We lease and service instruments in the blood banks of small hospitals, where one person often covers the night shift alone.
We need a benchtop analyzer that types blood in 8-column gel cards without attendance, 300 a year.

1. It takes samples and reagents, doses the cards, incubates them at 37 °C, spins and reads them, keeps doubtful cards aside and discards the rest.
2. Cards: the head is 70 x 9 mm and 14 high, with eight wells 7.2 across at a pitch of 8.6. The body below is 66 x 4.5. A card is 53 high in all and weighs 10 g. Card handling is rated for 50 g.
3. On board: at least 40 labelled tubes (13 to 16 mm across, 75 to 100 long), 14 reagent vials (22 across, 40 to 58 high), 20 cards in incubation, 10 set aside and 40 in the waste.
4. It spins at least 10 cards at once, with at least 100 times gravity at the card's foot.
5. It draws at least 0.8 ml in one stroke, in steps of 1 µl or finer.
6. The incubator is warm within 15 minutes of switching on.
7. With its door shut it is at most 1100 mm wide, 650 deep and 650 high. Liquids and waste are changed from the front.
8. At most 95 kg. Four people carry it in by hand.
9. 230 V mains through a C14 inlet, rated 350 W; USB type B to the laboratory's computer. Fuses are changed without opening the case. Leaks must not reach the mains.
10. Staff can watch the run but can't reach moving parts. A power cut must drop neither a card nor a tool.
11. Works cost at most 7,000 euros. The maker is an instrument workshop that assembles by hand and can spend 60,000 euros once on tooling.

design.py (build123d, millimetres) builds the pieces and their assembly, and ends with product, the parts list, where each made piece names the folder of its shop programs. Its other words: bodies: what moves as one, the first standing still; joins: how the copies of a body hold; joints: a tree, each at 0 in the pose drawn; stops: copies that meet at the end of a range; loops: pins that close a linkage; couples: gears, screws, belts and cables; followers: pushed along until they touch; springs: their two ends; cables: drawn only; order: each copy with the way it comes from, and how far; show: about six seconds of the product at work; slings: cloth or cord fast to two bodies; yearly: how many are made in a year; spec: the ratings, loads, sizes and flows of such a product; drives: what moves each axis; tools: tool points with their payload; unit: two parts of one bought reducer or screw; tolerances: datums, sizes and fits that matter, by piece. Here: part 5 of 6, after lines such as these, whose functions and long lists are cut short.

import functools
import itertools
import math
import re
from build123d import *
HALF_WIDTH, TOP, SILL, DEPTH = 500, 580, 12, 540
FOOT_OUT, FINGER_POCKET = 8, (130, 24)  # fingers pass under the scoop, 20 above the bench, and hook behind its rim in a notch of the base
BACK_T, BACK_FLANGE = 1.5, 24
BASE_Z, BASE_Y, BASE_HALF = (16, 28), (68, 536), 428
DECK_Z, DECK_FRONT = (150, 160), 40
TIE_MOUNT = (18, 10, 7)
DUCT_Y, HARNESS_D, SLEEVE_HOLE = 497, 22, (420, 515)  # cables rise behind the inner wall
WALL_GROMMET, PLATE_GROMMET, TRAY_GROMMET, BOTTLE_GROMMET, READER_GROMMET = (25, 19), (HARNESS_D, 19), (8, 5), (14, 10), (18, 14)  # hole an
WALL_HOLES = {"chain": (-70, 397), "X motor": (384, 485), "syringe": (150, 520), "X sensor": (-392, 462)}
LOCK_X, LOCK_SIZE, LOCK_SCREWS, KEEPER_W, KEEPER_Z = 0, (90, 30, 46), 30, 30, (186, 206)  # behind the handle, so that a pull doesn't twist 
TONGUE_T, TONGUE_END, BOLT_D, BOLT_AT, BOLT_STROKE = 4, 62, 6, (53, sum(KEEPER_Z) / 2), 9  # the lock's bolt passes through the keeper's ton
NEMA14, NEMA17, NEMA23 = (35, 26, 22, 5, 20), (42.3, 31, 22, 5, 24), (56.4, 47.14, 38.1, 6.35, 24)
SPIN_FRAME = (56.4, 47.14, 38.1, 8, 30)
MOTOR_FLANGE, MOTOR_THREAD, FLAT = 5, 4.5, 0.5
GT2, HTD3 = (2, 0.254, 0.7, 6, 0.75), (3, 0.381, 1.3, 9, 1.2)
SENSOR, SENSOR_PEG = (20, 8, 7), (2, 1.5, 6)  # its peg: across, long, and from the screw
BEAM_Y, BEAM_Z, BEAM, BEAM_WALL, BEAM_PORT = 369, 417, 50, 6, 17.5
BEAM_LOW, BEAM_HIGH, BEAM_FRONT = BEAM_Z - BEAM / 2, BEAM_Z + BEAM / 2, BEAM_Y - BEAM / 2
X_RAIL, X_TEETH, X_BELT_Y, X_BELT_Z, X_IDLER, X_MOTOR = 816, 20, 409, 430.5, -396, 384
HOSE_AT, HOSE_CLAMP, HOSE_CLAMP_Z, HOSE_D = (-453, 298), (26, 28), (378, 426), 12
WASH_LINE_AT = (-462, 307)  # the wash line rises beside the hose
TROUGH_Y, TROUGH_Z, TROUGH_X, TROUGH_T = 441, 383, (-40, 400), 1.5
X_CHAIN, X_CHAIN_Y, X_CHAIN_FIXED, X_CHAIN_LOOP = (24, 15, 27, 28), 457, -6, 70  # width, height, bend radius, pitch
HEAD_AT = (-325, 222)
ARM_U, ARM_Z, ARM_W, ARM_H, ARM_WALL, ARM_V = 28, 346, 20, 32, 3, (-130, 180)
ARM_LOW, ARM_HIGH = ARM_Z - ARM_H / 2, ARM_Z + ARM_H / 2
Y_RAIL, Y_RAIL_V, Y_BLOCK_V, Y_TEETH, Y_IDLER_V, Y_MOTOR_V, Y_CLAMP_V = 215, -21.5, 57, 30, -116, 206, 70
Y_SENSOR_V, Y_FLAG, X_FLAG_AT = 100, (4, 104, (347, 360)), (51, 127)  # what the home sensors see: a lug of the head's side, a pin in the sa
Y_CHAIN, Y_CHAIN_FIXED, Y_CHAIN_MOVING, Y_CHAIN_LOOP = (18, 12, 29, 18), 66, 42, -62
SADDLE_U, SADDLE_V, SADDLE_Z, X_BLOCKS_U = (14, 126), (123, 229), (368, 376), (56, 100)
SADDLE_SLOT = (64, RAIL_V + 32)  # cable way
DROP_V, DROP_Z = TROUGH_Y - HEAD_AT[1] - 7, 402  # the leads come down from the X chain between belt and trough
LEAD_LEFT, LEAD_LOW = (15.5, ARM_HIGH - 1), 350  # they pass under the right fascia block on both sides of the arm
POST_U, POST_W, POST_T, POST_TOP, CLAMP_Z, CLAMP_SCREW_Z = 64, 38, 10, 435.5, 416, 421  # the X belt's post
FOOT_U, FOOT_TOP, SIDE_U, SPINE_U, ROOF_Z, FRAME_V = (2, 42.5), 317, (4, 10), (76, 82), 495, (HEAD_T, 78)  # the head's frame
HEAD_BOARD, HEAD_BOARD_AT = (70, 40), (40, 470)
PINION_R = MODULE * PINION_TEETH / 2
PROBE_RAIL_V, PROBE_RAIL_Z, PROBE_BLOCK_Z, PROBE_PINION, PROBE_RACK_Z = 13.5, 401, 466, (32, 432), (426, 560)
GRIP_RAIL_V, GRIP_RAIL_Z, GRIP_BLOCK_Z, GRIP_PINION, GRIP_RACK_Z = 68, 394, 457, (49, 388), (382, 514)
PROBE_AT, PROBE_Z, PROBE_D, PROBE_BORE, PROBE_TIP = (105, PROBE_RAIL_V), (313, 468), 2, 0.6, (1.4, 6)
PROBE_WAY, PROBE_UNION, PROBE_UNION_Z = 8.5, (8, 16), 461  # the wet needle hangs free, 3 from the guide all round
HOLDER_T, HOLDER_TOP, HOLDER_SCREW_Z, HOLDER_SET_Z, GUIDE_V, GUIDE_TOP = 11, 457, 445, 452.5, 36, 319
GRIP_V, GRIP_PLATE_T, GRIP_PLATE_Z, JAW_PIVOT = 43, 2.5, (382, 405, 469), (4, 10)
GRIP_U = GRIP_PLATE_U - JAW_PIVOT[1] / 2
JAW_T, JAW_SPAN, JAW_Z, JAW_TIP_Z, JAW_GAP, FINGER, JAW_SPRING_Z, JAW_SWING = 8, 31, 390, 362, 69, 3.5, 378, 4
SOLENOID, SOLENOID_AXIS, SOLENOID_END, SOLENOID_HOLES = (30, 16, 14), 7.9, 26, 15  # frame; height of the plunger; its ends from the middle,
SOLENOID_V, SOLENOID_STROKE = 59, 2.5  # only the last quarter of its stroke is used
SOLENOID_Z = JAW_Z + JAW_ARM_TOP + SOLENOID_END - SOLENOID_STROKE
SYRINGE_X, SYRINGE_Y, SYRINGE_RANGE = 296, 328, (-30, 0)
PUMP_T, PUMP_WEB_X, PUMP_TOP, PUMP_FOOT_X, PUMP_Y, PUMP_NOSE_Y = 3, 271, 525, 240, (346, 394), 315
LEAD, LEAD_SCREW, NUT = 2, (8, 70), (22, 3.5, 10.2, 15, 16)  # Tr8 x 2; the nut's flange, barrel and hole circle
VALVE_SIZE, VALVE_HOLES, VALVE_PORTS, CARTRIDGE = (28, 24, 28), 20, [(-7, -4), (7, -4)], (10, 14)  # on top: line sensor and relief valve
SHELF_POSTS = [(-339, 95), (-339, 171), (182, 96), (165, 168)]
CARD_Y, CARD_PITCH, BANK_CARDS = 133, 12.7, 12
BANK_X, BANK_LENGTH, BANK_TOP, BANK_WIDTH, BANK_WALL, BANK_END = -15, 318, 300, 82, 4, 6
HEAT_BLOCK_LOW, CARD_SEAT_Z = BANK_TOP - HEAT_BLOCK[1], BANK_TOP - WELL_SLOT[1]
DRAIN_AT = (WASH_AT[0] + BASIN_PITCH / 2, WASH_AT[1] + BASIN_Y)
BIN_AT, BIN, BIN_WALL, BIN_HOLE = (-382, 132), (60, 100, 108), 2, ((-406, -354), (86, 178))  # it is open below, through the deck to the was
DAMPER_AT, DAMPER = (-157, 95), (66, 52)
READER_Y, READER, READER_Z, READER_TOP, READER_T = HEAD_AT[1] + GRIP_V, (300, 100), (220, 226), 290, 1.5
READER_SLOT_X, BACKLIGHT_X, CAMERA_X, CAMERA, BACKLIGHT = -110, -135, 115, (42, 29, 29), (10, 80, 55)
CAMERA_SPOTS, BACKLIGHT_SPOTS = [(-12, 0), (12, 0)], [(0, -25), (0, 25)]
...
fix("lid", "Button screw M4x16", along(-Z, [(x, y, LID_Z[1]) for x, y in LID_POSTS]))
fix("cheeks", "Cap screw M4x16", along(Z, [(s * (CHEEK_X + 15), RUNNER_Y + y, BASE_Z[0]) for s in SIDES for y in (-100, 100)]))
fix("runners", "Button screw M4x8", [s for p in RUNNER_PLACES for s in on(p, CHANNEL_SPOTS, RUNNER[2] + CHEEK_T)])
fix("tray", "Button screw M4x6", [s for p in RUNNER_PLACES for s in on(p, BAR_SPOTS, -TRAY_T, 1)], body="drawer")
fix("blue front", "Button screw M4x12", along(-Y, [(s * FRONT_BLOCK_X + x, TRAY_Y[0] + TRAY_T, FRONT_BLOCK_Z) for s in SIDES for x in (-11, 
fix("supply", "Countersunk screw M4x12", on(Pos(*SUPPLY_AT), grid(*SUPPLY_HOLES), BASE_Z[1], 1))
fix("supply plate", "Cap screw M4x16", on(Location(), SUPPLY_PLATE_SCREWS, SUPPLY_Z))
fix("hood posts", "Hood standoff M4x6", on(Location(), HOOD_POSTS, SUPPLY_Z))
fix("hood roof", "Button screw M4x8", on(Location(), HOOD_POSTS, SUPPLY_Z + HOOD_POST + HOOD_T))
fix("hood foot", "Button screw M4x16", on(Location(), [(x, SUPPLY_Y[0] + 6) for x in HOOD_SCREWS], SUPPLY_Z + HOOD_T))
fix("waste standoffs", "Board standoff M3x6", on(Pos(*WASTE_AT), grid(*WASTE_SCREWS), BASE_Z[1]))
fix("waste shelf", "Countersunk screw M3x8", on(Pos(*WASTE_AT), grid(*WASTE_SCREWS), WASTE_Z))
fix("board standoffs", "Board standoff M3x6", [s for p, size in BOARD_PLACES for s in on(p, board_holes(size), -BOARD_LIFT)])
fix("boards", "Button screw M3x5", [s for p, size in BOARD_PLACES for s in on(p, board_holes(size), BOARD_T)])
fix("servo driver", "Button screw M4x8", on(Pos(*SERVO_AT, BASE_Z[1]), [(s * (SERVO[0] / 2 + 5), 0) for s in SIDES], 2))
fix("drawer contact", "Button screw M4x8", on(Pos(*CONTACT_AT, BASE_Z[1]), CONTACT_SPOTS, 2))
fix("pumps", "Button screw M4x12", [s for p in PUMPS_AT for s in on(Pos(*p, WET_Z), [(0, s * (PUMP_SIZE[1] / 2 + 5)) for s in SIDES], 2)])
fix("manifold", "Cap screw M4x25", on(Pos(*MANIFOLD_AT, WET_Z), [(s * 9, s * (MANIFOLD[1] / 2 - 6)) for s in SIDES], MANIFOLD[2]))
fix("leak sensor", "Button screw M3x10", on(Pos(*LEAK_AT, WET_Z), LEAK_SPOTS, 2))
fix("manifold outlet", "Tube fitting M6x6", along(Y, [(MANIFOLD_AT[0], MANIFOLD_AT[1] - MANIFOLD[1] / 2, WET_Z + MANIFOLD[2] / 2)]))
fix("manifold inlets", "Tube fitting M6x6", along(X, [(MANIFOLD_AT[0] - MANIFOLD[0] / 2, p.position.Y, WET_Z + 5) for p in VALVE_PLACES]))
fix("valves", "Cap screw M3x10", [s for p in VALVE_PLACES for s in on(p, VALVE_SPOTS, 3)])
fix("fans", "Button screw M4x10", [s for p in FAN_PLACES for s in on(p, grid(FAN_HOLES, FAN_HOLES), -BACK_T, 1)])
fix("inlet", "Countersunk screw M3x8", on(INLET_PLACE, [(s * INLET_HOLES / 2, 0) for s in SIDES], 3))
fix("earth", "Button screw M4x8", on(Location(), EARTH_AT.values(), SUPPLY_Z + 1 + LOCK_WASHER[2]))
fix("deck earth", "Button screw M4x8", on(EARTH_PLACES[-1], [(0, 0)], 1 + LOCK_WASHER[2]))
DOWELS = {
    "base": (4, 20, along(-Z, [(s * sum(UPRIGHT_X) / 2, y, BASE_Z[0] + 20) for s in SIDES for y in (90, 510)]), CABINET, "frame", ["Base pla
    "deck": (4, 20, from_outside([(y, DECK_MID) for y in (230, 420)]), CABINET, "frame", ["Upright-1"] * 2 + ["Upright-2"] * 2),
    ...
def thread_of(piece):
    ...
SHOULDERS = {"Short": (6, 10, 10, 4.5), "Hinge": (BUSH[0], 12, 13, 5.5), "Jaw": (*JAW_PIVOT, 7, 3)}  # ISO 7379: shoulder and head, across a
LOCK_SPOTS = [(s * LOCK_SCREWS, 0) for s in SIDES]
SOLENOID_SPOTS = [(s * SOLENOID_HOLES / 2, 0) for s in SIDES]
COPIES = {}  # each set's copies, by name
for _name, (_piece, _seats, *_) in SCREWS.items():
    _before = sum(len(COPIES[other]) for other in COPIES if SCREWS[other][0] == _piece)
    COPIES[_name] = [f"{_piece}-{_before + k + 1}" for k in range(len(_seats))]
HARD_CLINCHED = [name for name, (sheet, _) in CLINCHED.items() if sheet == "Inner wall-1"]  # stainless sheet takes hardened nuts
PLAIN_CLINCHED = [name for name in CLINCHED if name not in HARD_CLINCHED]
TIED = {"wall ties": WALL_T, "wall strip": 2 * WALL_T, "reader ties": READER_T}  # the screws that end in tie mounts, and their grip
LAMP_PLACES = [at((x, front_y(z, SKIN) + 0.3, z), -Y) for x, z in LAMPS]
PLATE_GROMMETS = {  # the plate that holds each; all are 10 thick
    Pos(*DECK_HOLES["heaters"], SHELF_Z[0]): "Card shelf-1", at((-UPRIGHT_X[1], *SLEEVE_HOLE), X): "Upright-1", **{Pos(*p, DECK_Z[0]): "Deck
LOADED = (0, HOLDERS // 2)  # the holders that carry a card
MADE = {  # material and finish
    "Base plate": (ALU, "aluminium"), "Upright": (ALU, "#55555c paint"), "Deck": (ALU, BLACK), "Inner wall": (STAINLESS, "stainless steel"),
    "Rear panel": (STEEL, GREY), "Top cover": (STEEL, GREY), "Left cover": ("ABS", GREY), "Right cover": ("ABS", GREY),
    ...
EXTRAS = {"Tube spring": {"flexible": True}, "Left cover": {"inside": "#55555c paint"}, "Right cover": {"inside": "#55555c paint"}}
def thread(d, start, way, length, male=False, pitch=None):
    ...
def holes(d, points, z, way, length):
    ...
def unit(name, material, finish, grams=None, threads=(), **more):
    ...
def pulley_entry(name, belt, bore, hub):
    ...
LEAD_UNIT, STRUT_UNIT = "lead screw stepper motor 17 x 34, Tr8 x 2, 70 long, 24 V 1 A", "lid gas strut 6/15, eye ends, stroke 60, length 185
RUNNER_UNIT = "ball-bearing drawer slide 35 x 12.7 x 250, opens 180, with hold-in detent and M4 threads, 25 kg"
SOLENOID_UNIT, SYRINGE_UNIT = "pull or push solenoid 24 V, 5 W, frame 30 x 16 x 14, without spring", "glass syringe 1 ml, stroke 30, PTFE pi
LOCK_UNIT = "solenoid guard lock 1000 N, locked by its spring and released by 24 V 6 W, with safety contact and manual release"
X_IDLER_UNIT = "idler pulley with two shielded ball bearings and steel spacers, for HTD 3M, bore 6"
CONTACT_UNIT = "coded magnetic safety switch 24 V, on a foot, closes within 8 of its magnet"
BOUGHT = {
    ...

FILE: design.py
    "Pump motor": unit(LEAD_UNIT, "laminated steel", "black paint", 215, holes(3, grid(NEMA17[1], NEMA17[1]), 0, -Z, MOTOR_THREAD)),
    "Lead screw": unit(LEAD_UNIT, "stainless steel", "rolled steel", threads=[thread(8, (0, 0, 2), Z, LEAD_SCREW[1] - 2, True, LEAD)]),
    "Lead nut": unit(LEAD_UNIT, "brass", "brass", threads=[thread(8, (0, 0, NUT[1]), -Z, NUT[3], pitch=LEAD)]),
    "X pulley": pulley_entry("timing pulley HTD 3M, 20 teeth, bore 6.35", HTD3, NEMA23[3], 16),
    "Y pulley": pulley_entry("timing pulley GT2, 30 teeth, bore 5", GT2, NEMA17[3], 16),
    "Carousel pulley": pulley_entry("timing pulley GT2, 20 teeth, bore 5", GT2, NEMA17[3], 16),
    "Carousel wheel": pulley_entry("timing pulley GT2, 100 teeth, bore 12", GT2, BEARING[0], 22),
    "X idler": unit(X_IDLER_UNIT, "aluminium", "aluminium"), "X idler sleeve": unit(X_IDLER_UNIT, "steel", "ground steel"),
    "Y idler": unit("idler pulley with two shielded ball bearings, for GT2, bore 5", "aluminium", "aluminium"),
    "X belt": unit("timing belt HTD 3M, 9 wide, 1620 long", "rubber", "black rubber", flexible=True),
    "Y belt": unit("timing belt GT2, 6 wide, 704 long", "rubber", "black rubber", flexible=True),
    "Carousel belt": unit("timing belt GT2, 6 wide, endless, 510 long", "rubber", "black rubber", flexible=True),
    "X chain": unit("energy chain 24 x 15, radius 27, 17 links of 28, with end brackets", "PA6", "black plastic", flexible=True),
    "Y chain": unit("energy chain 18 x 12, radius 29, with end brackets", "PA6", "#33333a plastic", flexible=True),
    "X buffer": {"bought": "FOOT 10x3"}, "Clinch nut": {"bought": "CLINCH M4"}, "Inlet nut": {"bought": "ISO4032 M3"},
    "Hard clinch nut": {"bought": "CLINCH M4", "material": "hardened stainless steel", "finish": "stainless steel"},  # the kind made for stainless sheet

    **{f"{name[0].upper()}{name[1:]} pin": {"bought": f"ISO2338 {d}x{length}"} for name, (d, length, *_) in DOWELS.items()},
    "Cover washer": {"bought": "ISO7089 M10"}, "Anchor washer": {"bought": "ISO7089 M5"},
    "Wide washer": unit("thick washer M4, DIN 7349, 4.3 x 12 x 1.6", "steel", "zinc steel"),
    "Block washer": unit("thick washer M3, DIN 7349, 3.2 x 9 x 1", "steel", "zinc steel"), "Gripper stop sleeve": unit("polyurethane sleeve 4 x 6 x 7", "polyurethane", "grey rubber"),
    "Tie mount": unit("cable tie mount with M4 insert", "PA6", "white plastic", threads=holes(4, [(0, 0)], 0, Z, TIE_MOUNT[2])),
    "Chain nut": {"bought": "ISO4032 M3"}, "Jaw nut": {"bought": "ISO10511 M3"}, "Jaw washer": {"bought": "NYLON M4"}, "Parking magnet": {"bought": "MAGNET 6x3"},
    "Jaw pad": unit("self-adhesive polyurethane pad 8 x 6 x 0.5", "polyurethane", "grey rubber"),
    "Door stop pin": unit("hardened dowel pin 8 m6 x 20, steel, ISO 8734", "hardened steel", "ground steel"), "Idler pin": {"bought": "ISO2338 5x20"}, "Index pin": {"bought": "ISO2338 5x16"},
    "Bearing outer ring": {"bought": "BEARING 6001"}, "Bearing inner ring": {"bought": "BEARING 6001"},
    "Hinge bush": unit("flanged plain bush 8 x 10 x 10, flange 15, plastic", "acetal", "black plastic"),
    "Crank spacer": unit("spacer sleeve 6.1 x 10 x 2.4", "PA6", "white plastic"),
    "Gas spring tube": unit(STRUT_UNIT, "steel", "black paint", 55), "Gas spring rod": unit(STRUT_UNIT, "steel", "chrome", 25),
    "Runner channel": unit(RUNNER_UNIT, "steel", "zinc steel", 190, holes(4, CHANNEL_SPOTS, RUNNER[2], -Z, 4.6)),
    "Runner bar": unit(RUNNER_UNIT, "steel", "zinc steel", 110, holes(4, BAR_SPOTS, 0, Z, 8)),
    "Door lock": unit(LOCK_UNIT, "zinc", "black paint", 240, holes(4, LOCK_SPOTS, 0, Z, 10)), "Lock bolt": unit(LOCK_UNIT, "stainless steel", "stainless steel"),
    "Status lamp": unit("LED 3 mm with leads, 5 V 10 mA", "plastic", "#15301c plastic"),
    "Bottle": unit("HDPE canister 1.3 l with vented cap, dip tube and level switch", "HDPE", "white plastic"),
    "Waste box": unit("open storage box 180 x 158 x 98, 2.6 l", "PP", "yellow plastic"),
    "Leak sensor": unit("optical leak sensor 5 V 10 mA, on a foot", "PP", "black plastic"),
    "Drawer contact": unit(CONTACT_UNIT, "PBT", "black plastic", 40), "Drawer magnet": unit(CONTACT_UNIT, "PBT", "black plastic", 15),
    "Unbalance sensor": unit("acceleration sensor 5 V 2 mA, analogue", "PBT", "black plastic"), "Bowl plug": unit("rubber blanking plug for an 8 mm hole", "rubber", "black rubber"),
    "Power supply": unit("enclosed power supply 100 to 240 V, 24 V 350 W, 14.6 A", "aluminium", "aluminium", 760, holes(4, grid(*SUPPLY_HOLES), 0, Z, 5)),
    "Servo driver": unit("brushless servo driver 24 V 8 A with brake chopper, RS-485", "aluminium", "black paint", 200),
    "Diaphragm pump": unit("diaphragm liquid pump 24 V 6 W, 300 ml/min, with a bypass at 3 bar", "PP", "black plastic", 160),
    "Manifold valve": unit("solenoid isolation valve 2/2, 24 V 2 W, flange mounted", "PPS", "black plastic", 30),
    "Fan": unit("axial fan 80 x 80 x 25, 24 V 2 W", "PBT", "black plastic", 75, holes(4, grid(FAN_HOLES, FAN_HOLES), 0, Z, FAN[1])),
    "Mains inlet": unit("IEC appliance inlet with switch and fuse, C14, 10 A, screwed; fuse T 6.3 A", "PA6", "black plastic", 55),
    "Earth terminal": unit("ring terminal M4, 1.5 mm2", "copper", "tin"), "Earth nut": {"bought": "ISO4032 M4"}, "Earth stud": {"bought": "STUD M4x10"},
    "Lock washer": unit("toothed lock washer M4, DIN 6797 A, 4.3 x 8", "spring steel", "zinc steel"),
    **{f"{name} grommet": unit(f"rubber grommet for a {hole} mm hole, {hole} x {bore}", "rubber", "black rubber")
       for name, (hole, bore) in (("Wall", WALL_GROMMET), ("Plate", PLATE_GROMMET), ("Tray", TRAY_GROMMET), ("Bottle", BOTTLE_GROMMET), ("Reader", READER_GROMMET))},
    "Sensor": unit("reflex optical sensor 5 V 20 mA", "PBT", "black plastic"),
    "Solenoid": unit(SOLENOID_UNIT, "steel", "zinc steel", 24, holes(3, SOLENOID_SPOTS, 0, Z, 2)), "Solenoid plunger": unit(SOLENOID_UNIT, "steel", "steel"),
    "Syringe valve": unit("syringe head with solenoid inlet valve 2/2, 24 V 3 W, 7 bar, and outlet always open", "PTFE", "#6b6b70 plastic", 50,
                          [*holes(3, [(s * VALVE_HOLES / 2, 0) for s in SIDES], 0, Z, 6), thread(6, (0, 0, 0), Z, 7), *holes(6, VALVE_PORTS, VALVE_SIZE[2], -Z, 7)]),
    "Line sensor": unit("pressure sensor M6, 7 bar, 5 V 5 mA", "stainless steel", "stainless steel", threads=[thread(6, (0, 0, 0), -Z, 6, True)]),
    "Relief valve": unit("cartridge relief valve M6, opens to the inlet at 5 bar", "PPS", "black plastic", threads=[thread(6, (0, 0, 0), -Z, 6, True)]),
    "Probe union": unit("swaged tube union for 2 mm, 20 bar", "stainless steel", "stainless steel"),
    "Syringe barrel": unit(SYRINGE_UNIT, "glass", "clear", threads=[thread(6, (0, 0, 0), Z, 6, True)]),
    "Syringe plunger": unit(SYRINGE_UNIT, "stainless steel", "stainless steel", threads=[thread(3, (0, 0, 0), Z, 5.5)]),
    "Heater mat": unit("silicone heater mat 24 V 30 W with two thermistors, thermostat and thermal fuse", "silicone", "#b5482e rubber"),
    "Pulse damper": unit("pulsation damper with pressure sensor 5 V, 66 across", "PP", "#b9b9c2 plastic", 150, holes(4, [(-20, 0), (20, 0)], 0, Z, 10)),
    "Camera": unit("USB camera 5 megapixel with C-mount lens, 5 V 2 W", "aluminium", "black paint", 120, holes(3, CAMERA_SPOTS, 0, -Z, 5)),
    "Backlight": unit("LED backlight panel 80 x 55, 24 V 2 W", "aluminium", "white plastic", 60, holes(3, BACKLIGHT_SPOTS, 0, -Z, 6)),
    "Barcode scanner": unit("fixed barcode scanner 5 V 1.5 W, reads from 50 to 200", "aluminium", "black paint", 70, [thread(3, (0, 0, z), -X, 6) for z in SCANNER_HOLES]),
    "Scanner mirror": unit("front surface mirror 28 x 74 x 2", "glass", "chrome"),
    "Gel card": unit("gel card, 8 columns", "PP", "clear", prop=True),
}


def each(piece, *numbers):
    return [f"{piece}-{k}" for k in numbers]


def one(*pieces):
    return [piece if re.search(r"-\d+$", piece) else f"{piece}-1" for piece in pieces]


def spot(x, y, z, place=GANTRY):
    return list((place * Pos(x, y, z)).position)


SENSORS = {name: f"Sensor-{k + 1}" for k, name in enumerate(SENSOR_PLACES)}
PINS = {name: each(f"{name[0].upper()}{name[1:]} pin", *range(1, len(seats) + 1)) for name, (_, _, seats, *_) in DOWELS.items()}
EARTHS = range(1, len(EARTH_AT) + 1)
REAGENT_POST_COPIES = each("Reagent post", 1, 2, 3, 4)
TUBE_SPRINGS = each("Tube spring", *range(1, SECTORS * SECTOR_TUBES + 1))
TRAY_GROMMETS = each("Tray grommet", 1, 2) + each("Bottle grommet", 1, 2, 3)
GROMMETS = {plate: [f"Plate grommet-{k}" for k, held in enumerate(PLATE_GROMMETS.values(), 1) if held == plate] for plate in PLATE_GROMMETS.values()}
GROMMETS |= {"Inner wall-1": each("Wall grommet", 1, 2, 3, 4), "Drawer tray-1": TRAY_GROMMETS, "Reader plate-1": one("Reader grommet")}
BODIES = {
    "frame": [],
    "carriage": one("X block-1", "X block-2", "Saddle", "Belt post", "X belt clamp", "Chain bracket", "Arm", "Y rail", "Y motor plate", "Y motor", "Idler pin", "Y belt", "Y chain"),
    "head": one("Y block", "Y belt clamp", "Y belt cap", "Gripper stop sleeve", "Head foot", "Head side", "Head roof", "Head spine", "Head cover", "Head cap", "Chain shoe", "Head board", "Z motor-1", "Z motor-2", "Z rail-1", "Z rail-2", "Probe guide", *each("Parking magnet", 1, 2)),
    "probe": one("Z block-1", "Probe rack", "Probe holder", "Probe", "Probe union"),
    "gripper": one("Z block-2", "Gripper rack", "Gripper plate", "Solenoid", *each("Jaw washer", 1, 2, 3, 4), *each("Block washer", 1, 2, 3, 4), *each("Jaw nut", 1, 2, 3)),
    "armature": one("Solenoid plunger"), "front jaw": one("Front jaw", "Jaw pad-1", "Jaw spring"), "rear jaw": one("Rear jaw", "Jaw pad-2"),
    "X rotor": one("X motor shaft", "X pulley"), "X idler": one("X idler"), "Y rotor": one("Y motor shaft", "Y pulley"), "Y idler": one("Y idler"),
    **{f"{name} rotor": [f"{piece}-{k}" for piece in ("Z motor shaft", "Pinion", "Drag spring", "Drag washer")] for k, name in enumerate(("probe", "gripper"), 1)},
    "plunger": one("Pump block", "Pump slider", "Lead nut", "Syringe plunger"), "pump rotor": one("Lead screw"),
    "carousel": one("Carousel shaft", "Carousel wheel", "Carousel disc", "Index pin", "Reagent plate", *each("Bearing inner ring", 1, 2), *each("Tube sector", 1, 2, 3, 4), *TUBE_SPRINGS, *REAGENT_POST_COPIES),
    "carousel rotor": one("Carousel motor shaft", "Carousel pulley"),
    "rotor": one("Centrifuge motor shaft", "Rotor hub", "Rotor", "Rotor cap"),
    "bolt": one("Lock bolt"),
    **{f"holder {k + 1}": [f"Card holder-{k + 1}", *([f"Gel card-{LOADED.index(k) + 1}"] if k in LOADED else [])] for k in range(HOLDERS)},
    "door": one("Door", "Window pane", "Handle", "Lock keeper", *each("Door arm", 1, 2), *each("Hinge bush", 1, 2), *each("Crank spacer", 1, 2)),
    **{f"gas spring {part} {k}": [f"Gas spring {part}-{k}"] for k in (1, 2) for part in ("tube", "rod")},
    "drawer": one("Drawer tray", "Drawer magnet", "Drip tray", "Blue front", *each("Front block", 1, 2), *each("Status lamp", 1, 2), *each("Runner bar", 1, 2), *each("Bottle", 1, 2, 3), *TRAY_GROMMETS),
}
for _name, (*_, _body) in SCREWS.items():
    BODIES[_body] += COPIES[_name]
for _name, (_, _body, _) in SENSOR_PLACES.items():
    BODIES[_body].append(SENSORS[_name])
for _name, (*_, _body, _) in DOWELS.items():
    BODIES[_body] += PINS[_name]


def nuts_of(piece, names):
    """The copies of a piece that each set's screws end in."""
    numbers = itertools.count(1)
    return {name: [f"{piece}-{next(numbers)}" for _ in COPIES[name]] for name in names}


CLINCH_NUTS, TIE_MOUNTS = nuts_of("Clinch nut", PLAIN_CLINCHED) | nuts_of("Hard clinch nut", HARD_CLINCHED), nuts_of("Tie mount", TIED)


def raised(point):
    return list(Vector(point) + FOOT_OUT * Z)


def joint(name, kind, parent, child, point, axis, travel=None, **more):
    return {"name": name, "type": kind, "on": parent, "moves": child, "at": raised(point), "axis": list(axis), **({"range": list(travel)} if travel else {}), **more}


def put(way, *pieces, travel=60):
    return {"put": one(*pieces), "from": list(way), "travel": travel}


def first(*pieces):
    return {"put": one(*pieces)}


def group(name, *steps):
    return {"group": name, "steps": list(steps)}


def bring(way, name, travel):
    return {"put": [f"@{name}"], "from": list(way), "travel": travel}


def lay(piece):
    return {"put": one(piece), "in_place": "threaded"}


def drive(*names):
    """The steps that drive these sets of screws, one for each direction."""
    steps = []
    for name in names:
        piece, seats, place, _ = SCREWS[name]
        ways = {}
        for copy, (_, way) in zip(COPIES[name], seats):
            ways.setdefault(tuple(round(v, 4) + 0.0 for v in Plane(place * at((0, 0, 0), -way)).z_dir), []).append(copy)
        steps += [{"put": members, "from": list(way), "travel": thread_of(piece)[1] + 4 + (SHOULDERS.get(piece.split()[0], (0, 0))[1])} for way, members in ways.items()]
    return steps


def both_sides(piece, sign, travel=40):
    """The left and the right copy, from outside (1) or from the middle (-1)."""
    return [put(s * sign * X, f"{piece}-{k + 1}", travel=travel) for k, s in enumerate(SIDES)]


def pin(name):
    ways = {}
    for copy, (_, way) in zip(PINS[name], DOWELS[name][2]):
        ways.setdefault(tuple(-way), []).append(copy)
    return [put(way, *members, travel=DOWELS[name][1] + 4) for way, members in ways.items()]


def earth(way, *numbers):
    return [put(way, *each(piece, *numbers), travel=10) for piece in ("Lock washer", "Earth terminal")]


def sensor(name):
    place, _, seat = SENSOR_PLACES[name]
    return [put(Plane(place * seat).z_dir, SENSORS[name], travel=12), *drive(f"{name} sensor")]


def clinch(name):
    ways = {}
    for nut, (_, way) in zip(CLINCH_NUTS[name], SCREWS[name][1]):
        ways.setdefault(tuple(way), []).append(nut)
    return [put(way, *nuts, travel=10) for way, nuts in ways.items()]


def rail_screws(name, *slides):
    """The screws that a rail's blocks cover are driven with these pushed along it. slides: the block's copy, its place, and how far it is pushed."""
    steps = []
    for step in drive(name):
        seats = dict(zip(COPIES[name], SCREWS[name][1]))
        covered = [copy for copy in step["put"] if any((seats[copy][0] - place.position).length < 27 and (seats[copy][1] + Plane(place).z_dir).length < 0.1 for _, place, _ in slides)]
        steps += [{**step, "put": [copy for copy in step["put"] if copy not in covered]}, {**step, "put": covered, "aside": {copy: list(push) for copy, _, push in slides}}]
    return [step for step in steps if step["put"]]


DRAWER_OUT = {copy: list(DRAWER_RANGE[0] * Y) for copy in BODIES["drawer"]}
DOOR_OPEN = {copy: [0, -250, 350] for copy in BODIES["door"]}
ORDER = [
    first("Base plate"), *drive("feet"), *pin("base"), put(Z, "Upright-1", "Upright-2"), *drive("uprights"), put(-X, *GROMMETS["Upright-1"], travel=15), *both_sides("X buffer", -1),
    *drive("lifting sockets"), *[put(s * X, *each("Lifting socket", 2 + s, 3 + s), travel=20) for s in SIDES], *drive("board standoffs", "waste standoffs"),
    put(Z, "Main board", "Drive board", "Waste shelf", "Pump tray", "Servo driver", "Drawer contact"), put(Z, "Diaphragm pump-1", "Diaphragm pump-2", "Leak sensor"), *drive("boards", "waste shelf", "servo driver", "drawer contact", "pumps", "leak sensor"),
    group("supply", first("Supply plate"), put(Z, "Power supply"), *drive("supply"), *earth(Z, *EARTHS), *drive("earth", "hood posts")),
    bring(Z, "supply", 60), *drive("supply plate"), put(Z, "Supply hood", travel=120), *drive("hood roof", "hood foot"),
    group("manifold", first("Manifold"), *drive("manifold outlet", "manifold inlets"), *[put(Z, v) for v in each("Manifold valve", 1, 2)], *drive("valves")),
    bring(Z, "manifold", 60), *drive("manifold"),
    group("blue front", first("Blue front"), put(Y, *each("Front block", 1, 2), *each("Status lamp", 1, 2))),
    group("drawer", first("Drawer tray"), *[put(s * X, f"Runner bar-{k + 1}", f"Runner channel-{k + 1}") for k, s in enumerate(SIDES)], *drive("tray"),
          *both_sides("Drawer cheek", 1), *drive("runners"), put(Z, "Drip tray", travel=110), put(Y, *TRAY_GROMMETS, "Drawer magnet", travel=8),
          bring(-Y, "blue front", 60), *drive("blue front"), put(Z, *each("Bottle", 1, 2, 3), travel=90)),
    group("carousel bearing", first("Carousel housing"), put(-Z, "Bearing outer ring-1", "Bearing inner ring-1"), put(Z, "Bearing outer ring-2", "Bearing inner ring-2")),
    group("carousel", first("Carousel disc"), put(-Z, "Index pin"), *[put(Z, sector, travel=80) for sector in each("Tube sector", 1, 2, 3, 4)], *drive("sectors"), put(Z, *TUBE_SPRINGS),
          put(Z, *REAGENT_POST_COPIES), *drive("reagent posts")),
    group("centrifuge drive", first("Centrifuge plate"), put(-Z, "Centrifuge motor", "Centrifuge motor shaft"), *drive("centrifuge motor"),
          put(-Z, "Unbalance sensor", travel=12), *drive("unbalance sensor")),
    group("bowl", first("Bowl"), put(Z, "Bowl collar", travel=20)),
    group("mirror", first("Mirror bracket"), put(MIRROR_WAY, "Scanner mirror", travel=40)),
    group("scanner", first("Scanner bracket"), put(BEAM_WAY, "Barcode scanner", travel=20), *drive("scanner")),
    group("reader hood", first("Reader hood"), put(-Z, "Camera", "Backlight", "Reader guide", *TIE_MOUNTS["reader ties"], travel=80), *drive("camera", "backlight", "reader guide", "reader ties")),
    group("carousel drive", first("Carousel motor plate"), put(Z, "Carousel motor", "Carousel motor shaft"), *drive("carousel motor"), put(-Z, "Carousel pulley"), *drive("carousel pulley")),
    group("incubator", first("Bank wall-1"), put(Y, "Heat block-1", "Heat block-2"), put(Y, "Heater mat-1", "Heater mat-2"),
          put(Y, "Bank end-1", "Bank end-2", travel=90), put(Y, "Bank wall-2"), *drive("bank walls", "heat blocks")),
    group("card shelf", first("Card shelf"), put(Z, *GROMMETS["Card shelf-1"], travel=15), put(-Z, *each("Post", *range(1, len(SHELF_POSTS) + 1))), *drive("card shelf"), bring(Z, "incubator", 40), *drive("bank ends"),
          put(Z, "Review wall-2"), put(-Y, "Incubator case", travel=100), *drive("incubator case"), put(Z, "Review wall-1"), put(Z, "Review rack"), *drive("review rack"),
          put(Z, "Wash station"), *drive("wash station", "wash drain")),
    group("deck", first("Deck"), put(Z, *GROMMETS["Deck-1"], travel=15), *earth(-Z, len(EARTH_PLACES)), *drive("deck earth", "bin stops"),
          bring(Z, "mirror", 20), bring(Z, "scanner", 20), *drive("mirror bracket", "scanner bracket"),
          bring(Z, "carousel bearing", 30), *drive("housing"), *sensor("carousel"), put(Z, "Carousel shaft"),
          put(-Z, "Carousel wheel"), *drive("carousel wheel"), bring(Z, "carousel drive", 40), *drive("carousel motor plate"),
          lay("Carousel belt"), bring(Z, "carousel", 40), *drive("disc"), put(Z, "Reagent plate"), *drive("reagent plate"),
          *drive("mounts"), bring(Z, "centrifuge drive", 110), bring(Z, "bowl", 60), *drive("bowl"), put(Z, "Rotor hub", travel=100), *drive("rotor hub"), put(X, "Bowl plug", travel=10),
          put(Z, "Rotor"), put(Z, *each("Card holder", *range(1, HOLDERS + 1)), travel=80), put(Z, "Rotor cap"), *drive("rotor"), put(Z, "Gel card-1", "Gel card-2"),
          put(Z, *each("Post", 5, 6, 7, 8), *each("Lid post", 1, 2, 3, 4), "Pulse damper", "Label tab"), put(Z, "Door lock", "Lock bolt"),
          bring(Z, "card shelf", 100), put(-Z, *each("Wide washer", 1, 2), travel=10), *drive("posts", "lock", "damper", "tab"),
          put(Z, "Centrifuge lid"), *drive("lid"), put(Z, "Reader plate", travel=100), *drive("reader plate"), put(Z, "Reader grommet", travel=12), bring(Z, "reader hood", 90), *drive("reader hood")),
    bring(-Y, "deck", 560), *pin("deck"), *drive("deck"), put(-Y, "Waste box", travel=220), bring(-Y, "drawer", 300), *drive("cheeks"),
    {**put(-Y, "Bay guard", travel=10), "aside": DRAWER_OUT}, *[{**step, "aside": DRAWER_OUT} for step in drive("guard")],
    group("gripper", first("Gripper plate"), put(-X, "Solenoid", "Solenoid plunger"), *drive("solenoid", "jaw stop"), put(-X, *each("Jaw washer", 1, 2)),
          put(-X, "Front jaw"), put(-X, "Rear jaw"), put(-X, *each("Jaw washer", 3, 4)), *drive("jaws"), put(X, *each("Jaw nut", 1, 2, 3), travel=10),
          put(Y, "Jaw pad-1", travel=10), put(-Y, "Jaw pad-2", travel=10), put(-X, "Jaw spring")),
    group("roof", first("Head roof"), put(-Z, *each("Parking magnet", 1, 2), travel=10)),
    group("spine", first("Head spine"), *pin("gripper stop"), put(-X, "Gripper stop sleeve", travel=12), put(-X, "Z motor-1", "Z motor shaft-1"), put(X, "Z motor-2", "Z motor shaft-2"), *drive("Z motors"),
          *[step for piece in ("Drag washer", "Drag spring", "Pinion") for step in both_sides(piece, -1)], *drive("probe pinion", "gripper pinion"),
          put(X, "Z rail-1", "Z block-1"), put(-X, "Z rail-2", "Z block-2"),
          *rail_screws("Z rails", ("Z block-1", PROBE_BLOCK_PLACE, -60 * Z), ("Z block-2", GRIP_BLOCK_PLACE, -60 * Z)), *sensor("probe"), *sensor("gripper"), *sensor("card"), put(X, "Probe guide"), *drive("probe guide"),
          put(X, "Probe rack"), *drive("probe rack"), put(X, "Probe holder"), *drive("probe holder"), put(-Z, "Probe", travel=180), *drive("probe"), put(Z, "Probe union", travel=10),
          put(-X, "Gripper rack"), bring(-X, "gripper", 40), put(-X, *each("Block washer", 1, 2, 3, 4), travel=4), *drive("gripper rack"), bring(Z, "roof", 80), *drive("roof on spine")),
    group("head side", first("Head side"), *drive("head board standoffs"), put(X, "Head board"), *drive("head board"), put(X, "Chain shoe"), *drive("chain shoe")),

    group("Y belt clamp", first("Y belt clamp"), put(Z, "Y belt cap", travel=10), *drive("Y belt cap")),
    group("saddle", first("Saddle"), *pin("arm"), *pin("X flag")),
    group("arm", first("Arm"), put(-Z, "Y rail", "Y block"), *rail_screws("Y rail", ("Y block-1", Y_BLOCK_PLACE, -80 * Y)),
          put(-Y, "Y idler"), put(X, "Idler pin"), *sensor("Y"), bring(Z, "saddle", 60), *drive("arm"), put(Z, "Belt post"), *drive("belt post"),
          put(-Z, "Y motor plate"), *drive("Y motor plate"), put(X, "Y motor", "Y motor shaft"), *drive("Y motor"), put(-X, "Y pulley"), *drive("Y pulley"), lay("Y belt"),
          bring(-X, "Y belt clamp", 60), put(-Z, "Head foot"), *drive("Y block"), bring(-X, "head side", 50), *drive("head side", "Y belt clamp"),
          lay("Y chain"), *drive("Y chain fixed", "Y chain moving"), bring(Z, "spine", 220), *drive("roof on side"), put(-Y, "Head cover", travel=220), *drive("head cover"),
          put(Z, "Head cap", travel=80), *drive("head cap")),
    group("plunger slider", first("Pump slider"), put(Z, "Lead nut"), *drive("lead nut"), put(Z, "Syringe plunger", "Syringe barrel"), *drive("plunger")),
    group("syringe pump", first("Pump frame"), put(X, "Pump rail", "Pump block"), *rail_screws("pump rail", ("Pump block-1", PUMP_BLOCK_PLACE, -36 * Z)),
          put(Z, "Pump motor", "Lead screw", travel=80), *drive("pump motor"), *sensor("syringe"), put(Z, "Syringe valve"), *drive("syringe valve"),
          put(Z, "Line sensor", "Relief valve", travel=12),
          bring(-Z, "plunger slider", 80), *drive("pump slider")),
    group("fascia", first("Fascia"), put(-Y, "Hose clamp"), *drive("hose clamp")),
    group("X drive", first("X motor plate"), put(Z, "X motor", "X motor shaft"), *drive("X motor"), put(-Z, "X pulley"), *drive("X pulley")),
    group("beam", first("Beam"), put(-Z, "X rail", "X block-1", "X block-2"),
          *rail_screws("X rail", *[(f"X block-{k + 1}", GANTRY * p, 150 * X) for k, p in enumerate(X_BLOCK_PLACES)]), *sensor("X"), bring(Z, "X drive", 40), *drive("X motor plate"),
          put(Z, "X idler plate"), *drive("X idler plate"), put(-Z, "X idler", "X idler sleeve"), *drive("X idler"), bring(Z, "syringe pump", 40), *drive("pump frame", "fascia standoffs"),
          put(-Y, "Right fascia block"), *drive("right block"), bring(-Y, "fascia", 60), *drive("fascia"), bring(-Z, "arm", 220), *drive("X blocks"), lay("X belt"), put(Z, "X belt clamp"), *drive("X belt clamp"),
          put(Z, "Chain bracket"), *drive("chain bracket")),
    bring(-Y, "beam", 480), *pin("beam"), *drive("beam"), put(-X, "Left fascia block"), *drive("left block", "fascia knobs", "fascia corner"),
    group("inner wall", first("Inner wall"), put(Y, *GROMMETS["Inner wall-1"], travel=8), *clinch("inner wall"), *clinch("trough"), put(-Y, "Chain trough", "Wall strip"),
          put(Y, *TIE_MOUNTS["wall ties"], *TIE_MOUNTS["wall strip"], travel=10), *drive("trough", "wall ties", "wall strip"), put(Z, "X chain"), *drive("X chain fixed"), put(Z, "Chain nut", travel=8)),
    bring(Y, "inner wall", 100), *drive("inner wall", "X chain moving"),
    group("rear panel", first("Rear panel"), *clinch("rear panel"), put(-Y, "Fan-1", "Fan-2"), *drive("fans"), put(Y, "Mains inlet"), *drive("inlet"), put(-Y, "Inlet nut-1", "Inlet nut-2", travel=10),
          put(Y, "Earth stud", travel=12), *earth(-Y, len(EARTH_PLACES) - 1), put(-Y, "Earth nut", travel=10), *clinch("hatch"), put(Y, "Fuse hatch", travel=10), *drive("hatch")),
    bring(Y, "rear panel", 80), *drive("rear panel"), put(Z, "Card bin", travel=120),
    group("door", first("Door"), put(Y, "Window pane"), put(-Y, "Handle"), *drive("handle"), put(Y, "Lock keeper", "Door arm-1", "Door arm-2"), *both_sides("Hinge bush", 1)),
    {**bring(-Y, "door", 200), "aside": {"Lock bolt-1": list(-BOLT_STROKE * X)}}, *drive("hinges"), *both_sides("Door stop pin", 1), *both_sides("Crank spacer", -1), *both_sides("Anchor spacer", -1),
    *[put(-s * X, f"Gas spring tube-{k + 1}", f"Gas spring rod-{k + 1}", travel=8) for k, s in enumerate(SIDES)], *both_sides("Anchor washer", -1, 8), *drive("cranks", "anchors"),
    group("top cover", first("Top cover"), *clinch("top cover")), bring(Z, "top cover", 60), *drive("top cover"),
    group("left cover", first("Left cover"), put(X, "Cover block-1")), group("right cover", first("Right cover"), put(-X, "Cover block-2")),
    bring(-X, "left cover", 120), bring(X, "right cover", 120), *[put(s * X, *each("Cover washer", 2 + s, 3 + s), travel=40) for s in SIDES], *drive("side covers", "cover corners"),
    *[{**step, "travel": 50, "aside": DOOR_OPEN} for step in drive("cover blocks")],
]


def lead(d, finish, *way):
    """A cable along straight runs with bends of three diameters' radius. A body's name stands before the points that it carries."""
    body, points = "frame", []
    for entry in way:
        if isinstance(entry, str):
            body = entry
        else:
            points.append((body, Vector(entry)))
    runs = [b - a for (_, a), (_, b) in zip(points, points[1:])]
    through = [(*points[0], runs[0])]
    for k, ((body, corner), before, after) in enumerate(zip(points[1:], runs, runs[1:])):
        reach = min(3 * d * tan(before.get_angle(after) / 2), before.length * (0.9 if k == 0 else 0.48), after.length * (0.9 if k == len(runs) - 2 else 0.48))
        through += [(body, corner - before.normalized() * reach, before), (body, corner + after.normalized() * reach, after)] if reach > 0.5 else [(body, corner, after)]
    through.append((*points[-1], runs[-1]))
    return {"d": d, "finish": finish, "through": [[body, [round(v, 2) for v in raised(point)], [round(v, 3) for v in run.normalized()]] for body, point, run in through]}


def plug(board_at, socket, z, dx=0):
    """Out of a socket on the lowest level, up to the height z."""
    x, y = board_at[0] + socket[0] + dx, board_at[1] + socket[1]
    return [(x, y, BOARD_Z + BOARD_T + 4), (x, y, z)]


def main(socket, z, dx=0):
    return plug(MAIN_BOARD_AT, MAIN_SOCKETS[socket], z, dx)


def drives(socket, z, dx=0):
    return plug(DRIVE_BOARD_AT, DRIVE_SOCKETS[socket], z, dx)


def head_plug(socket, u, dv=0):
    v, z = HEAD_BOARD_AT[0] + HEAD_SOCKETS[socket][0] + dv, HEAD_BOARD_AT[1] + HEAD_SOCKETS[socket][1]
    return gantry((SIDE_U[1] + BOARD_LIFT + BOARD_T + 3, v, z), (u, v, z))


def gantry(*points):
    return [spot(*point) for point in points]


def riser(hole, low, high, dx=0, dy=0):
    x, y = DECK_HOLES[hole]
    return [(x + dx, y + dy, low), (x + dx, y + dy, high)]


def x_chain(lane, dy, dz=0):
    """From the duct through the inner wall and the X chain, to the lane on the carriage where the lead turns down."""
    (x, z), y, low, r = WALL_HOLES["chain"], X_CHAIN_Y + dy, TROUGH_Z + TROUGH_T + X_CHAIN[1] / 2 + dz, X_CHAIN[2] - dz
    loop = [(X_CHAIN_LOOP + a * r, y, low + b * r) for a, b in ((0.41, 0), (1, 0.59), (1, 1.41), (0.41, 2))]
    return [(x + dy, DUCT_Y, z + dz), (x + dy, y, z + dz), (X_CHAIN_FIXED - 20, y, low), *loop, "carriage", (HEAD_AT[0] + POST_U + 20, y, low + 2 * r), (HEAD_AT[0] + lane, y, low + 2 * r)]


def saddle_way(lane, dy, du):
    """Through the X chain, forward under the belt, and down through the saddle's slot."""
    u, v, z = SADDLE_SLOT[0] + 2 * du, SADDLE_SLOT[1], DROP_Z + du
    return [*x_chain(lane, dy), *gantry((lane, DROP_V, z), (lane, v + du, z), (u, v, z), (u, v, LEAD_LOW))]


def y_chain(du, entry, dz=0):
    """Onto the arm at entry, in front of the fascia, and round the Y chain into the head."""
    u, low, r = ARM_U + du, ARM_HIGH + Y_CHAIN[1] / 2 + dz, Y_CHAIN[2] - dz
    loop = [(u, Y_CHAIN_LOOP - a * r, low + b * r) for a, b in ((0.41, 0), (1, 0.59), (1, 1.41), (0.41, 2))]
    return [*gantry((u, entry, low), *loop), "head", *gantry((u, Y_CHAIN_MOVING - 20, low + 2 * r), (u, 64, low + 2 * r))]


def slack(x, z):
    """From the drawer's back wall, a loop that pays out as it opens."""
    near, far, low = TRAY_Y[1] + 16, TRAY_Y[1] + 50, BASE_Z[1] + 6
    return [(x, near, z), "frame", (x, near, low), (x, far, low), (x, far, BOTTLE_PORT_Z + 4)]


def bottle_cap(k, dx=0):
    x = k * BOTTLE_PITCH + dx
    return ["drawer", (x, BOTTLE_Y + BOTTLE_CAP[0] + BOTTLE_CAP[1] / 2, BOTTLE_PORT_Z), *slack(x, BOTTLE_PORT_Z)]


def valve_inlet(k):
    x, y, z = MANIFOLD_AT[0] - MANIFOLD[0] / 2 - 14, VALVE_PLACES[k].position.Y, WET_Z + 5
    return [(x - 12, y, 100 + 6 * k), (x - 12, y, z), (x, y, z)]


def earth_lead(name, terminal, *way):
    """From a terminal to its own screw on the supply's plate."""
    x, y = EARTH_AT[name]
    return lead(3, "green plastic", terminal, *way, (x + 33, y, SUPPLY_Z + TERMINAL_UP), (x + TERMINAL_REACH, y, SUPPLY_Z + TERMINAL_UP))


TERMINAL_REACH, TERMINAL_UP = 17, LOCK_WASHER[2] + 2
UNDER_DECK, WIRE, TUBE = DECK_Z[0] - 6, "black rubber", "#e8e8e0 plastic"
PSU_TOP, PUMP_TOP_Z, INLET_BACK = SUPPLY_Z + SUPPLY[2], WET_Z + PUMP_SIZE[2], DEPTH - 30
SLEEVE_X, OVER_HOOD, BESIDE_HOOD, WASH_LINE_Z = HOSE_AT[0] - 2, DECK_Z[0] - 6.5, SUPPLY_X[0] - 8, SLEEVE_HOLE[1] + 7.7
# A cable holds all the cores of its load, and is drawn without its keyed plug
# Rails
#   mains      100 to 240 V, 4 A: switched and fused inlet to the power supply; the inlet's earth to the supply's plate, and from a screw each to supply, deck and rear panel;
#              all of it lies under the hood, and nothing else carries more than 24 V
#   24 V       power supply, 14.6 A, to the main board, where each branch has its fuse: 2 A for each heater (1.25 A), 2 A for pumps and valves (0.7 A),
#              2 A for fans, lock, backlight and the 5 V converter (0.9 A), 1 A for the bus to the drive board and the head (0.6 A);
#              the controller switches both heaters off while the motors peak
#   24 V motor main board through relay K1, 16 A: drive board and servo driver, 5 A each at most, fused 8 A each
#   5 V        a converter of 3 A on the main and the drive board, one of 0.5 A on the head board: controllers, encoders, sensors, scanner, lamps
# Stop: the contacts in the door lock and behind the drawer lie in series in K1's coil circuit, so no motor runs unless the door is shut and bolted and the drawer is shut.
#       The bolt stays in without power, and is drawn
#       only when the rotor stands and both Z slides are parked on their magnets. The drag springs hold the Z slides if the power fails; no other axis has a brake.
# Loads                       driver or input                        cable
#   X motor 2 A, encoder      drive board, stepper driver 2.8 A      X motor
#   Y motor 1.5 A, encoder    drive board, stepper driver 2.8 A      Y motor, through the X chain, with the Y sensor's lead
#   Z motors 0.8 A            drive board, two drivers 2.8 A         Z motors, through both chains to the head board
#   jaw solenoid 0.21 A       head board, transistor                 head, through both chains; gripper
#   probe, gripper and card sensors, level sensing: head board       head; probe, gripper sensor, gripper
#   carousel motor 1.5 A      drive board, stepper driver 2.8 A      carousel motor, with its encoder; carousel sensor
#   syringe motor 1 A         drive board, stepper driver 2.8 A      syringe, in the pale sleeve with its valve's and sensor's leads
#   centrifuge motor 2.5 A    servo driver 8 A, on RS-485            servo; motor and encoder leads; the encoder is absolute, so the holders are found without homing
#   heaters, pumps, valves, fans, backlight, lock: main board, transistors with diodes; a cable each, with the heaters' thermistors
#   scanner, line and damper pressure, unbalance, leak, level switches, lamps: main board; the camera's USB passes through it to the rear socket
CABLES = [
    *[lead(3, colour, (INLET_AT[0] + dx, INLET_BACK, 108), (INLET_AT[0] + dx, 455, 108), (INLET_AT[0] + dx, 455, PSU_TOP)) for dx, colour in ((-6, "brown plastic"), (6, "blue plastic"))],
    earth_lead("inlet", (INLET_AT[0], INLET_BACK, 86), (INLET_AT[0] - 7, EARTH_AT["inlet"][1], 86)),
    earth_lead("panel", *[(PANEL_EARTH_AT[0], DEPTH - BACK_T - TERMINAL_UP, PANEL_EARTH_AT[1] - drop) for drop in (TERMINAL_REACH, 40)], (368, EARTH_AT["panel"][1], 62)),
    earth_lead("supply", (317, 455, PSU_TOP), (317, 455, 90), (278, EARTH_AT["supply"][1], 90)),
    earth_lead("deck", *[(x, DECK_EARTH_AT[1], DECK_Z[0] - TERMINAL_UP) for x in (DECK_EARTH_AT[0] - TERMINAL_REACH, BESIDE_HOOD - 4)], (BESIDE_HOOD - 4, 477, 64), (236, 477, 64)),
    *[lead(3.5, colour, (200, 455 + dy, PSU_TOP), (200, 455 + dy, 79), (180, 495 + dy, 79), *main("supply", 79, dy / 2)[::-1]) for dy, colour in ((-4, "red plastic"), (4, WIRE))],
    lead(5, WIRE, *main("motor rail", 66), *drives("motor rail", 66)[::-1]), lead(4, WIRE, *main("bus", 60), *drives("bus", 60)[::-1]),
    lead(6, WIRE, *main("servo", 80), (SERVO_AT[0] + 90, 476, 80), (SERVO_AT[0] + 30, SERVO_AT[1], 80), (SERVO_AT[0] + 30, SERVO_AT[1], BASE_Z[1] + SERVO[2])),
    *[lead(d, WIRE, (SERVO_AT[0] + dx, SERVO_AT[1], BASE_Z[1] + SERVO[2]), (SERVO_AT[0] + dx, SERVO_AT[1], z), (CENTRIFUGE_AT[0], CENTRIFUGE_AT[1] + 60, z), (CENTRIFUGE_AT[0], CENTRIFUGE_AT[1] + reach, z))
      for d, dx, z, reach in ((6, -10, 122, SPIN_FRAME[0] / 2), (4, 5, 95, 0.4 * SPIN_FRAME[0]))],
    lead(6, WIRE, *drives("X motor", OVER_HOOD), (160, DUCT_Y, OVER_HOOD), *riser("X motor", OVER_HOOD, WALL_HOLES["X motor"][1], 4), (X_MOTOR + 4, X_BELT_Y + NEMA23[0] / 2, WALL_HOLES["X motor"][1])),
    lead(3, WIRE, *drives("X sensor", 70), (-220, 400, 70), *riser("X sensor", 70, 462), (-392, 332, 462), (-378, 332, 388), (-378, BEAM_FRONT, 388)),
    lead(5, WIRE, *drives("Y motor", 112), riser("chain", 112, 0, -6)[0], *x_chain(24.5, -6),
         *gantry((20, DROP_V, DROP_Z), (20, DROP_V, SADDLE_Z[1]), (20, 242, ARM_Z), (72, 242, ARM_Z), (72, Y_MOTOR_V + NEMA17[0] / 2, ARM_Z))),
    lead(2, WIRE, *drives("Y motor", 100, 9), riser("chain", 100, 0, -2, 6)[0], *x_chain(19.5, -2, 3.6), *gantry((14, DROP_V, DROP_Z), (14, DROP_V, 353.5), (14, Y_SENSOR_V + SENSOR[0] / 2, 353.5))),
    lead(4, WIRE, *drives("Z motors", 120), riser("chain", 120, 0, -1)[0], *x_chain(LEAD_LEFT[0], -1, -1.5),
         *gantry(*[(LEAD_LEFT[0], v, z) for v, z in ((DROP_V - 9, DROP_Z), (DROP_V - 9, LEAD_LEFT[1]), (92, LEAD_LEFT[1]), (82, ARM_HIGH + 4))]),
         *y_chain(-3.8, 70), *gantry((36, 68, 442), (40, 44, 446)), *head_plug("Z motors", 40)[::-1]),
    lead(4, WIRE, *drives("head", 128), riser("chain", 128, 0, 3.5)[0], *saddle_way(33.5, 3.5, 3.8), *gantry((72, 104, LEAD_LOW)), *y_chain(3.8, 83), *gantry((40, 72, 448)), *head_plug("head", 40)[::-1]),
    lead(3, WIRE, "head", *head_plug("probe motor", 36), *gantry((52, PROBE_PINION[0], 474), (52, PROBE_PINION[0], PROBE_PINION[1] + NEMA14[0] / 2))),
    lead(3, WIRE, "head", *head_plug("gripper motor", 36), *gantry((60, 41, 474), (90, 43, 474), (104, 49, 450), (104, 49, GRIP_PINION[1] + NEMA14[0] / 2))),
    lead(2, WIRE, "head", *head_plug("gripper sensor", 32), *gantry((50, 46, 479), (72, 46, 479), (72, 56, 479))),
    lead(2, WIRE, "head", *head_plug("probe", 32), *gantry((60, 38, 462), (86, 40, 462), (86, 36, 488), (86, 24, 488))),
    lead(1.5, WIRE, "head", *head_plug("probe", 30), *gantry((60, 41, 466), (111, 41, 466), (111, 41, 410), (111, 29, 410)),
         "probe", *gantry((110, 29, 470), (108, 22, HOLDER_TOP + 2), (PROBE_AT[0], PROBE_AT[1] + 1, HOLDER_TOP + 2))),
    *[lead(1.2, colour, "head", *head_plug("gripper", 36, -4 * s), *gantry((40 + s, 78, 478), (40 + s, 78, 400 + s), (51 - s, 78, 400 + s)), "gripper",
           *gantry((50 - s, 78, 460 + s), (46 - s, 72, 460 + s), *[(46 - s, v, SOLENOID_Z - 10 * s) for v in (72, SOLENOID_V + SOLENOID[1] / 2)])) for s, colour in zip(SIDES, ("red plastic", WIRE))],
    lead(1.5, WIRE, "head", *head_plug("gripper", 32), *gantry((44, 40, 476), (72, 8, 470), (72, 8, JAW_TIP_Z), (72, 25, JAW_TIP_Z))),
    lead(HOSE_D, "#d8d8dc rubber", *drives("syringe", 92), (60, 392, 92), (-370, 392, 92), (-392, 325, 100), (-462, 300, 100), (-470, 170, 170), (-470, 170, 290), (SLEEVE_X, HOSE_AT[1] - 2, 345),
         (SLEEVE_X, HOSE_AT[1] - 2, 445), (-440, HOSE_AT[1], SLEEVE_HOLE[1]), (-440, SLEEVE_HOLE[0] + 5, SLEEVE_HOLE[1]), (200, *SLEEVE_HOLE), (250, 440, 542), (SYRINGE_X, 440, 542), (SYRINGE_X, BEAM_Y + NEMA17[0] / 2, 542)),
    lead(2.5, WIRE, (SYRINGE_X + 12, BEAM_Y + NEMA17[0] / 2, 550), (SYRINGE_X + 12, 400, 550), (SYRINGE_X + 12, 400, 567), (SYRINGE_X + 8, SYRINGE_Y + 9, 567), (SYRINGE_X + 8, SYRINGE_Y + 9, PUMP_TOP + VALVE_SIZE[2])),
    lead(2, WIRE, *main("line", 140), *riser("chain", 140, 525, 3, 6.5), (146, DUCT_Y + 6.5, 525), (146, 450, 525), (230, 400, 574),
         *[(SYRINGE_X + VALVE_PORTS[0][0], SYRINGE_Y + VALVE_PORTS[0][1], z) for z in (574, PUMP_TOP + VALVE_SIZE[2] + CARTRIDGE[1])]),
    lead(2, WIRE, *main("unbalance", 116), *[(CENTRIFUGE_AT[0] + r, CENTRIFUGE_AT[1], z) for r, z in ((38, 116), (38, 176.5), (UNBALANCE_R - SENSOR[0] / 2, 176.5))]),
    lead(2, WIRE, *main("leak", 76), (-188, 350, 76), (160, 322, 76), (*LEAK_AT, 76), (*LEAK_AT, WET_Z + SENSOR[2])),
    lead(2, WIRE, (SYRINGE_X - 14, BEAM_Y + NEMA17[0] / 2, 531), (SYRINGE_X - 14, 403, 531), (PUMP_WEB_X + 4, 403, 502), (PUMP_WEB_X + 4, 391, 502)),
    lead(5, WIRE, *drives("carousel motor", 114), *riser("carousel", 114, 190, 4), (246, 378, 190)),
    lead(2.5, WIRE, *drives("carousel sensor", 122), *riser("carousel", 122, 168, 0, -6), (216, 350, 164), (238, 335, 164), (238, 240, 164), (220, 215, 164),
         (220, CAROUSEL_AT[1], 164), (CAROUSEL_AT[0] - INDEX_R - 3, CAROUSEL_AT[1], 164)),
    lead(4, WIRE, *main("scanner", 130), (CAMERA_X + 5, 330, UNDER_DECK - 6), *riser("reader", UNDER_DECK - 6, 190, 5), (*SCANNER_AT, 190), (*SCANNER_AT, SCANNER_Z)),
    lead(4, WIRE, *main("camera", 136), (CAMERA_X, 330, UNDER_DECK - 2), *riser("reader", UNDER_DECK - 2, READER_TOP - READER_T - CAMERA[2])),
    lead(2.5, WIRE, *main("backlight", UNDER_DECK), *riser("reader", UNDER_DECK, 234, -5), (-100, READER_Y, 234), (BACKLIGHT_X + BACKLIGHT[0] / 2, READER_Y, 238)),
    *[lead(4, WIRE, *main(f"heater {k + 1}", UNDER_DECK), (BANK_X + 3 * s, 320, UNDER_DECK), *riser("heaters", UNDER_DECK, 243, 3 * s), (x, 171.5, 243), (x, 171.5, HEAT_BLOCK_LOW))
      for k, (s, x) in enumerate(zip(SIDES, HEAT_BLOCKS_X))],
    lead(4, WIRE, *main("lock", UNDER_DECK), (BANK_X - 12, 320, UNDER_DECK), *riser("heaters", UNDER_DECK, 176, -7, -2), (LOCK_X - 22, DECK_FRONT + LOCK_SIZE[1], 176)),
    lead(2.5, WIRE, *main("contact", 56), (-40, 330, 56), (CONTACT_AT[0], 290, 56), (CONTACT_AT[0], CONTACT_AT[1] + CONTACT[1] / 2, 56)),
    lead(3, WIRE, *main("damper", 136), (-228, 396, 136), *riser("front", 136, 196, 1, 6), (-205, DAMPER_AT[1], 196), (DAMPER_AT[0] - DAMPER[0] / 2, DAMPER_AT[1], 196)),
    *[lead(2.5, WIRE, *main(f"fan {k + 1}", 58 + 26 * k), (-20, 503, 58 + 26 * k), (x - 35, 503, 58 + 26 * k), (x - 35, DEPTH - BACK_T - FAN[1], 58 + 6 * k)) for k, x in enumerate(FANS_X)],
    *[lead(3, WIRE, *main(f"pump {k + 1}", 84 + 5 * k), (BESIDE_HOOD, 486, 84 + 5 * k), (BESIDE_HOOD, 323, 84 + 5 * k), (240, 323, 84 + 5 * k), (x - 25, y, 84 + 5 * k), (x - 25, y, PUMP_TOP_Z)) for k, (x, y) in enumerate(PUMPS_AT)],
    *[lead(2.5, WIRE, *main("valves", 98, 2.5 * k - 2.5), (BESIDE_HOOD, 478, 98), (BESIDE_HOOD, 322 + 3 * k, 98), (MANIFOLD_AT[0] + 8 - 4 * k, 322 + 3 * k, 98), (p.position.X, p.position.Y, 98), p.position + VALVE[2] * Z) for k, p in enumerate(VALVE_PLACES)],
    *[lead(2.5, WIRE, "drawer", p.position + Y, (p.position.X, 30, p.position.Z), (TRAY_HOLE[0], 34, TRAY_HOLE[1]), *slack(*TRAY_HOLE), (120, 345, 72), *main("drawer", 72, 2 * k + 4)[::-1])
      for k, p in enumerate(LAMP_PLACES)],
    *[lead(2, WIRE, *bottle_cap(k, -3), (60 * k - 60, 390, 125), *main("drawer", 110, 2 * k - 4)[::-1]) for k in (-1, 0, 1)],
    # Liquid: two wash solutions by the manifold to the first pump, the damper and the syringe's inlet valve. With that valve open, the pump flushes syringe head and probe
    # with 1.4 ml/s; with it shut, the syringe draws and doses, and the line sensor sees a clot. The second pump empties the wash station into the third bottle.
    *[lead(3, TUBE, *bottle_cap(k - 1), (100, 340 + 6 * k, 120), (300, 300 + 6 * k, 100 + 6 * k), *valve_inlet(k)) for k in (0, 1)],
    lead(3, TUBE, *[(MANIFOLD_AT[0], y, WET_Z + MANIFOLD[2] / 2) for y in (MANIFOLD_AT[1] - MANIFOLD[1] / 2 - 14, 188)], (347, 188, 46), (347, PUMPS_AT[0][1], 46),
         (PUMPS_AT[0][0] + PUMP_SIZE[0] / 2, PUMPS_AT[0][1], 46)),
    lead(3, TUBE, (PUMPS_AT[0][0] + 25, PUMPS_AT[0][1], PUMP_TOP_Z), (PUMPS_AT[0][0] + 25, PUMPS_AT[0][1], 110), (240, 84, UNDER_DECK), (-200, 84, UNDER_DECK), *riser("front", UNDER_DECK - 4, 172, 3, -6),
         (-205, DAMPER_AT[1], 172), (DAMPER_AT[0] - DAMPER[0] / 2, DAMPER_AT[1], 172)),
    lead(3, TUBE, (DAMPER_AT[0] - DAMPER[0] / 2, DAMPER_AT[1], 184), (-205, DAMPER_AT[1], 184), *riser("front", 184, 120, 5, 1), (-225, 262, 120), (-440, 262, 120), (-440, 262, 200),
         (*WASH_LINE_AT, 340), (*WASH_LINE_AT, 440), (-440, WASH_LINE_AT[1], WASH_LINE_Z), (-440, SLEEVE_HOLE[0], WASH_LINE_Z), (180, SLEEVE_HOLE[0], WASH_LINE_Z),
         (240, 454, 558), (334, 454, 558), (334, SYRINGE_Y, 540), (SYRINGE_X + VALVE_SIZE[0] / 2 + 6, SYRINGE_Y, 540)),
    lead(2, TUBE, (SYRINGE_X - VALVE_SIZE[0] / 2 - 6, SYRINGE_Y, 540), (262, SYRINGE_Y, 540), (262, 400, 562), (152, 452, 550), (152, 455, 518), (152, DUCT_Y + 8, 518), (WALL_HOLES["chain"][0] + 7.5, DUCT_Y + 8, 518),
         *saddle_way(29, 7.5, 0), *gantry((SADDLE_SLOT[0], 135, LEAD_LOW), *[(u, v, ARM_HIGH + 1.2) for u, v in ((42, 120), (ARM_U, 104), (ARM_U, 86))]),
         *y_chain(0, 76, 2.5), *gantry((40, 76, 470), (44, 62, 490), (64, 46, 476), (107, 44, 472), (107, 44, 412), (107, 29.5, 412)),
         "probe", *gantry((PROBE_AT[0], 29.5, 489), (*PROBE_AT, 489), (*PROBE_AT, PROBE_UNION_Z + PROBE_UNION[1]))),
    lead(3, TUBE, (*DRAIN_AT, SHELF_TOP - 14), (*DRAIN_AT, UNDER_DECK), (235, 150, UNDER_DECK), (PUMPS_AT[1][0], PUMPS_AT[1][1], 110), (*PUMPS_AT[1], PUMP_TOP_Z)),
    lead(3, TUBE, *bottle_cap(1), (200, 300, 125), (PUMPS_AT[1][0] + 25, 305, 115), (PUMPS_AT[1][0] + 25, PUMPS_AT[1][1], 115), (PUMPS_AT[1][0] + 25, PUMPS_AT[1][1], PUMP_TOP_Z)),
]


def over(tool, x, y):
    """The gantry's place at which a tool stands over a point of the deck."""
    return {"X": x - HEAD_AT[0] - tool[0], "Y": y - HEAD_AT[1] - tool[1]}


SAMPLE_TURN = 180 - (SECTOR_PLACES[-1].orientation.Z % 360 + TUBE_ANGLES[0])  # brings the first tube of a sector under the probe
AT_SAMPLE = {**over(PROBE_AT, CAROUSEL_AT[0] - sum(RING_R) / 2, CAROUSEL_AT[1]), "carousel": SAMPLE_TURN}  # the tools go down at their stations only
OVER_BIN = over((GRIP_U, GRIP_V), BIN_AT[0] + 10, BIN_AT[1])
SHOW = [
    {"move": AT_SAMPLE, "seconds": 1.1},
    {"move": {"probe": -100}, "seconds": 0.5}, {"move": {"syringe": -25}, "seconds": 0.4}, {"move": {"probe": 0}, "seconds": 0.5},
    {"move": {**over(PROBE_AT, BANK_X + CARD_PITCH / 2, CARD_Y), "carousel": SAMPLE_TURN + 60}, "seconds": 0.6},
    {"move": {"probe": -20, "syringe": 0}, "seconds": 0.4}, {"move": {"probe": 0}, "seconds": 0.2},
    {"move": {**over((GRIP_U, GRIP_V), CENTRIFUGE_AT[0], CENTRIFUGE_AT[1] - PIVOT_R), "jaws": SOLENOID_STROKE}, "seconds": 0.7},
    {"move": {"gripper": -97}, "seconds": 0.5}, {"move": {"gripper": 0}, "seconds": 0.5},
    {"move": {"centrifuge": 720, "jaws": 0, **{f"holder {k + 1}": 85 for k in range(HOLDERS)}}, "seconds": 1},
]

Z_RATIO = 360 / (2 * math.pi * PINION_R)  # degrees of a pinion for a millimetre
product = {
    "name": "Gel-card blood grouping analyzer",
    "yearly": 300,
    "pieces": {**{name: {"folder": name.lower().replace(" ", "_"), "material": material, "finish": finish, **EXTRAS.get(name, {})} for name, (material, finish) in MADE.items()}, **BOUGHT},
    "bodies": BODIES,
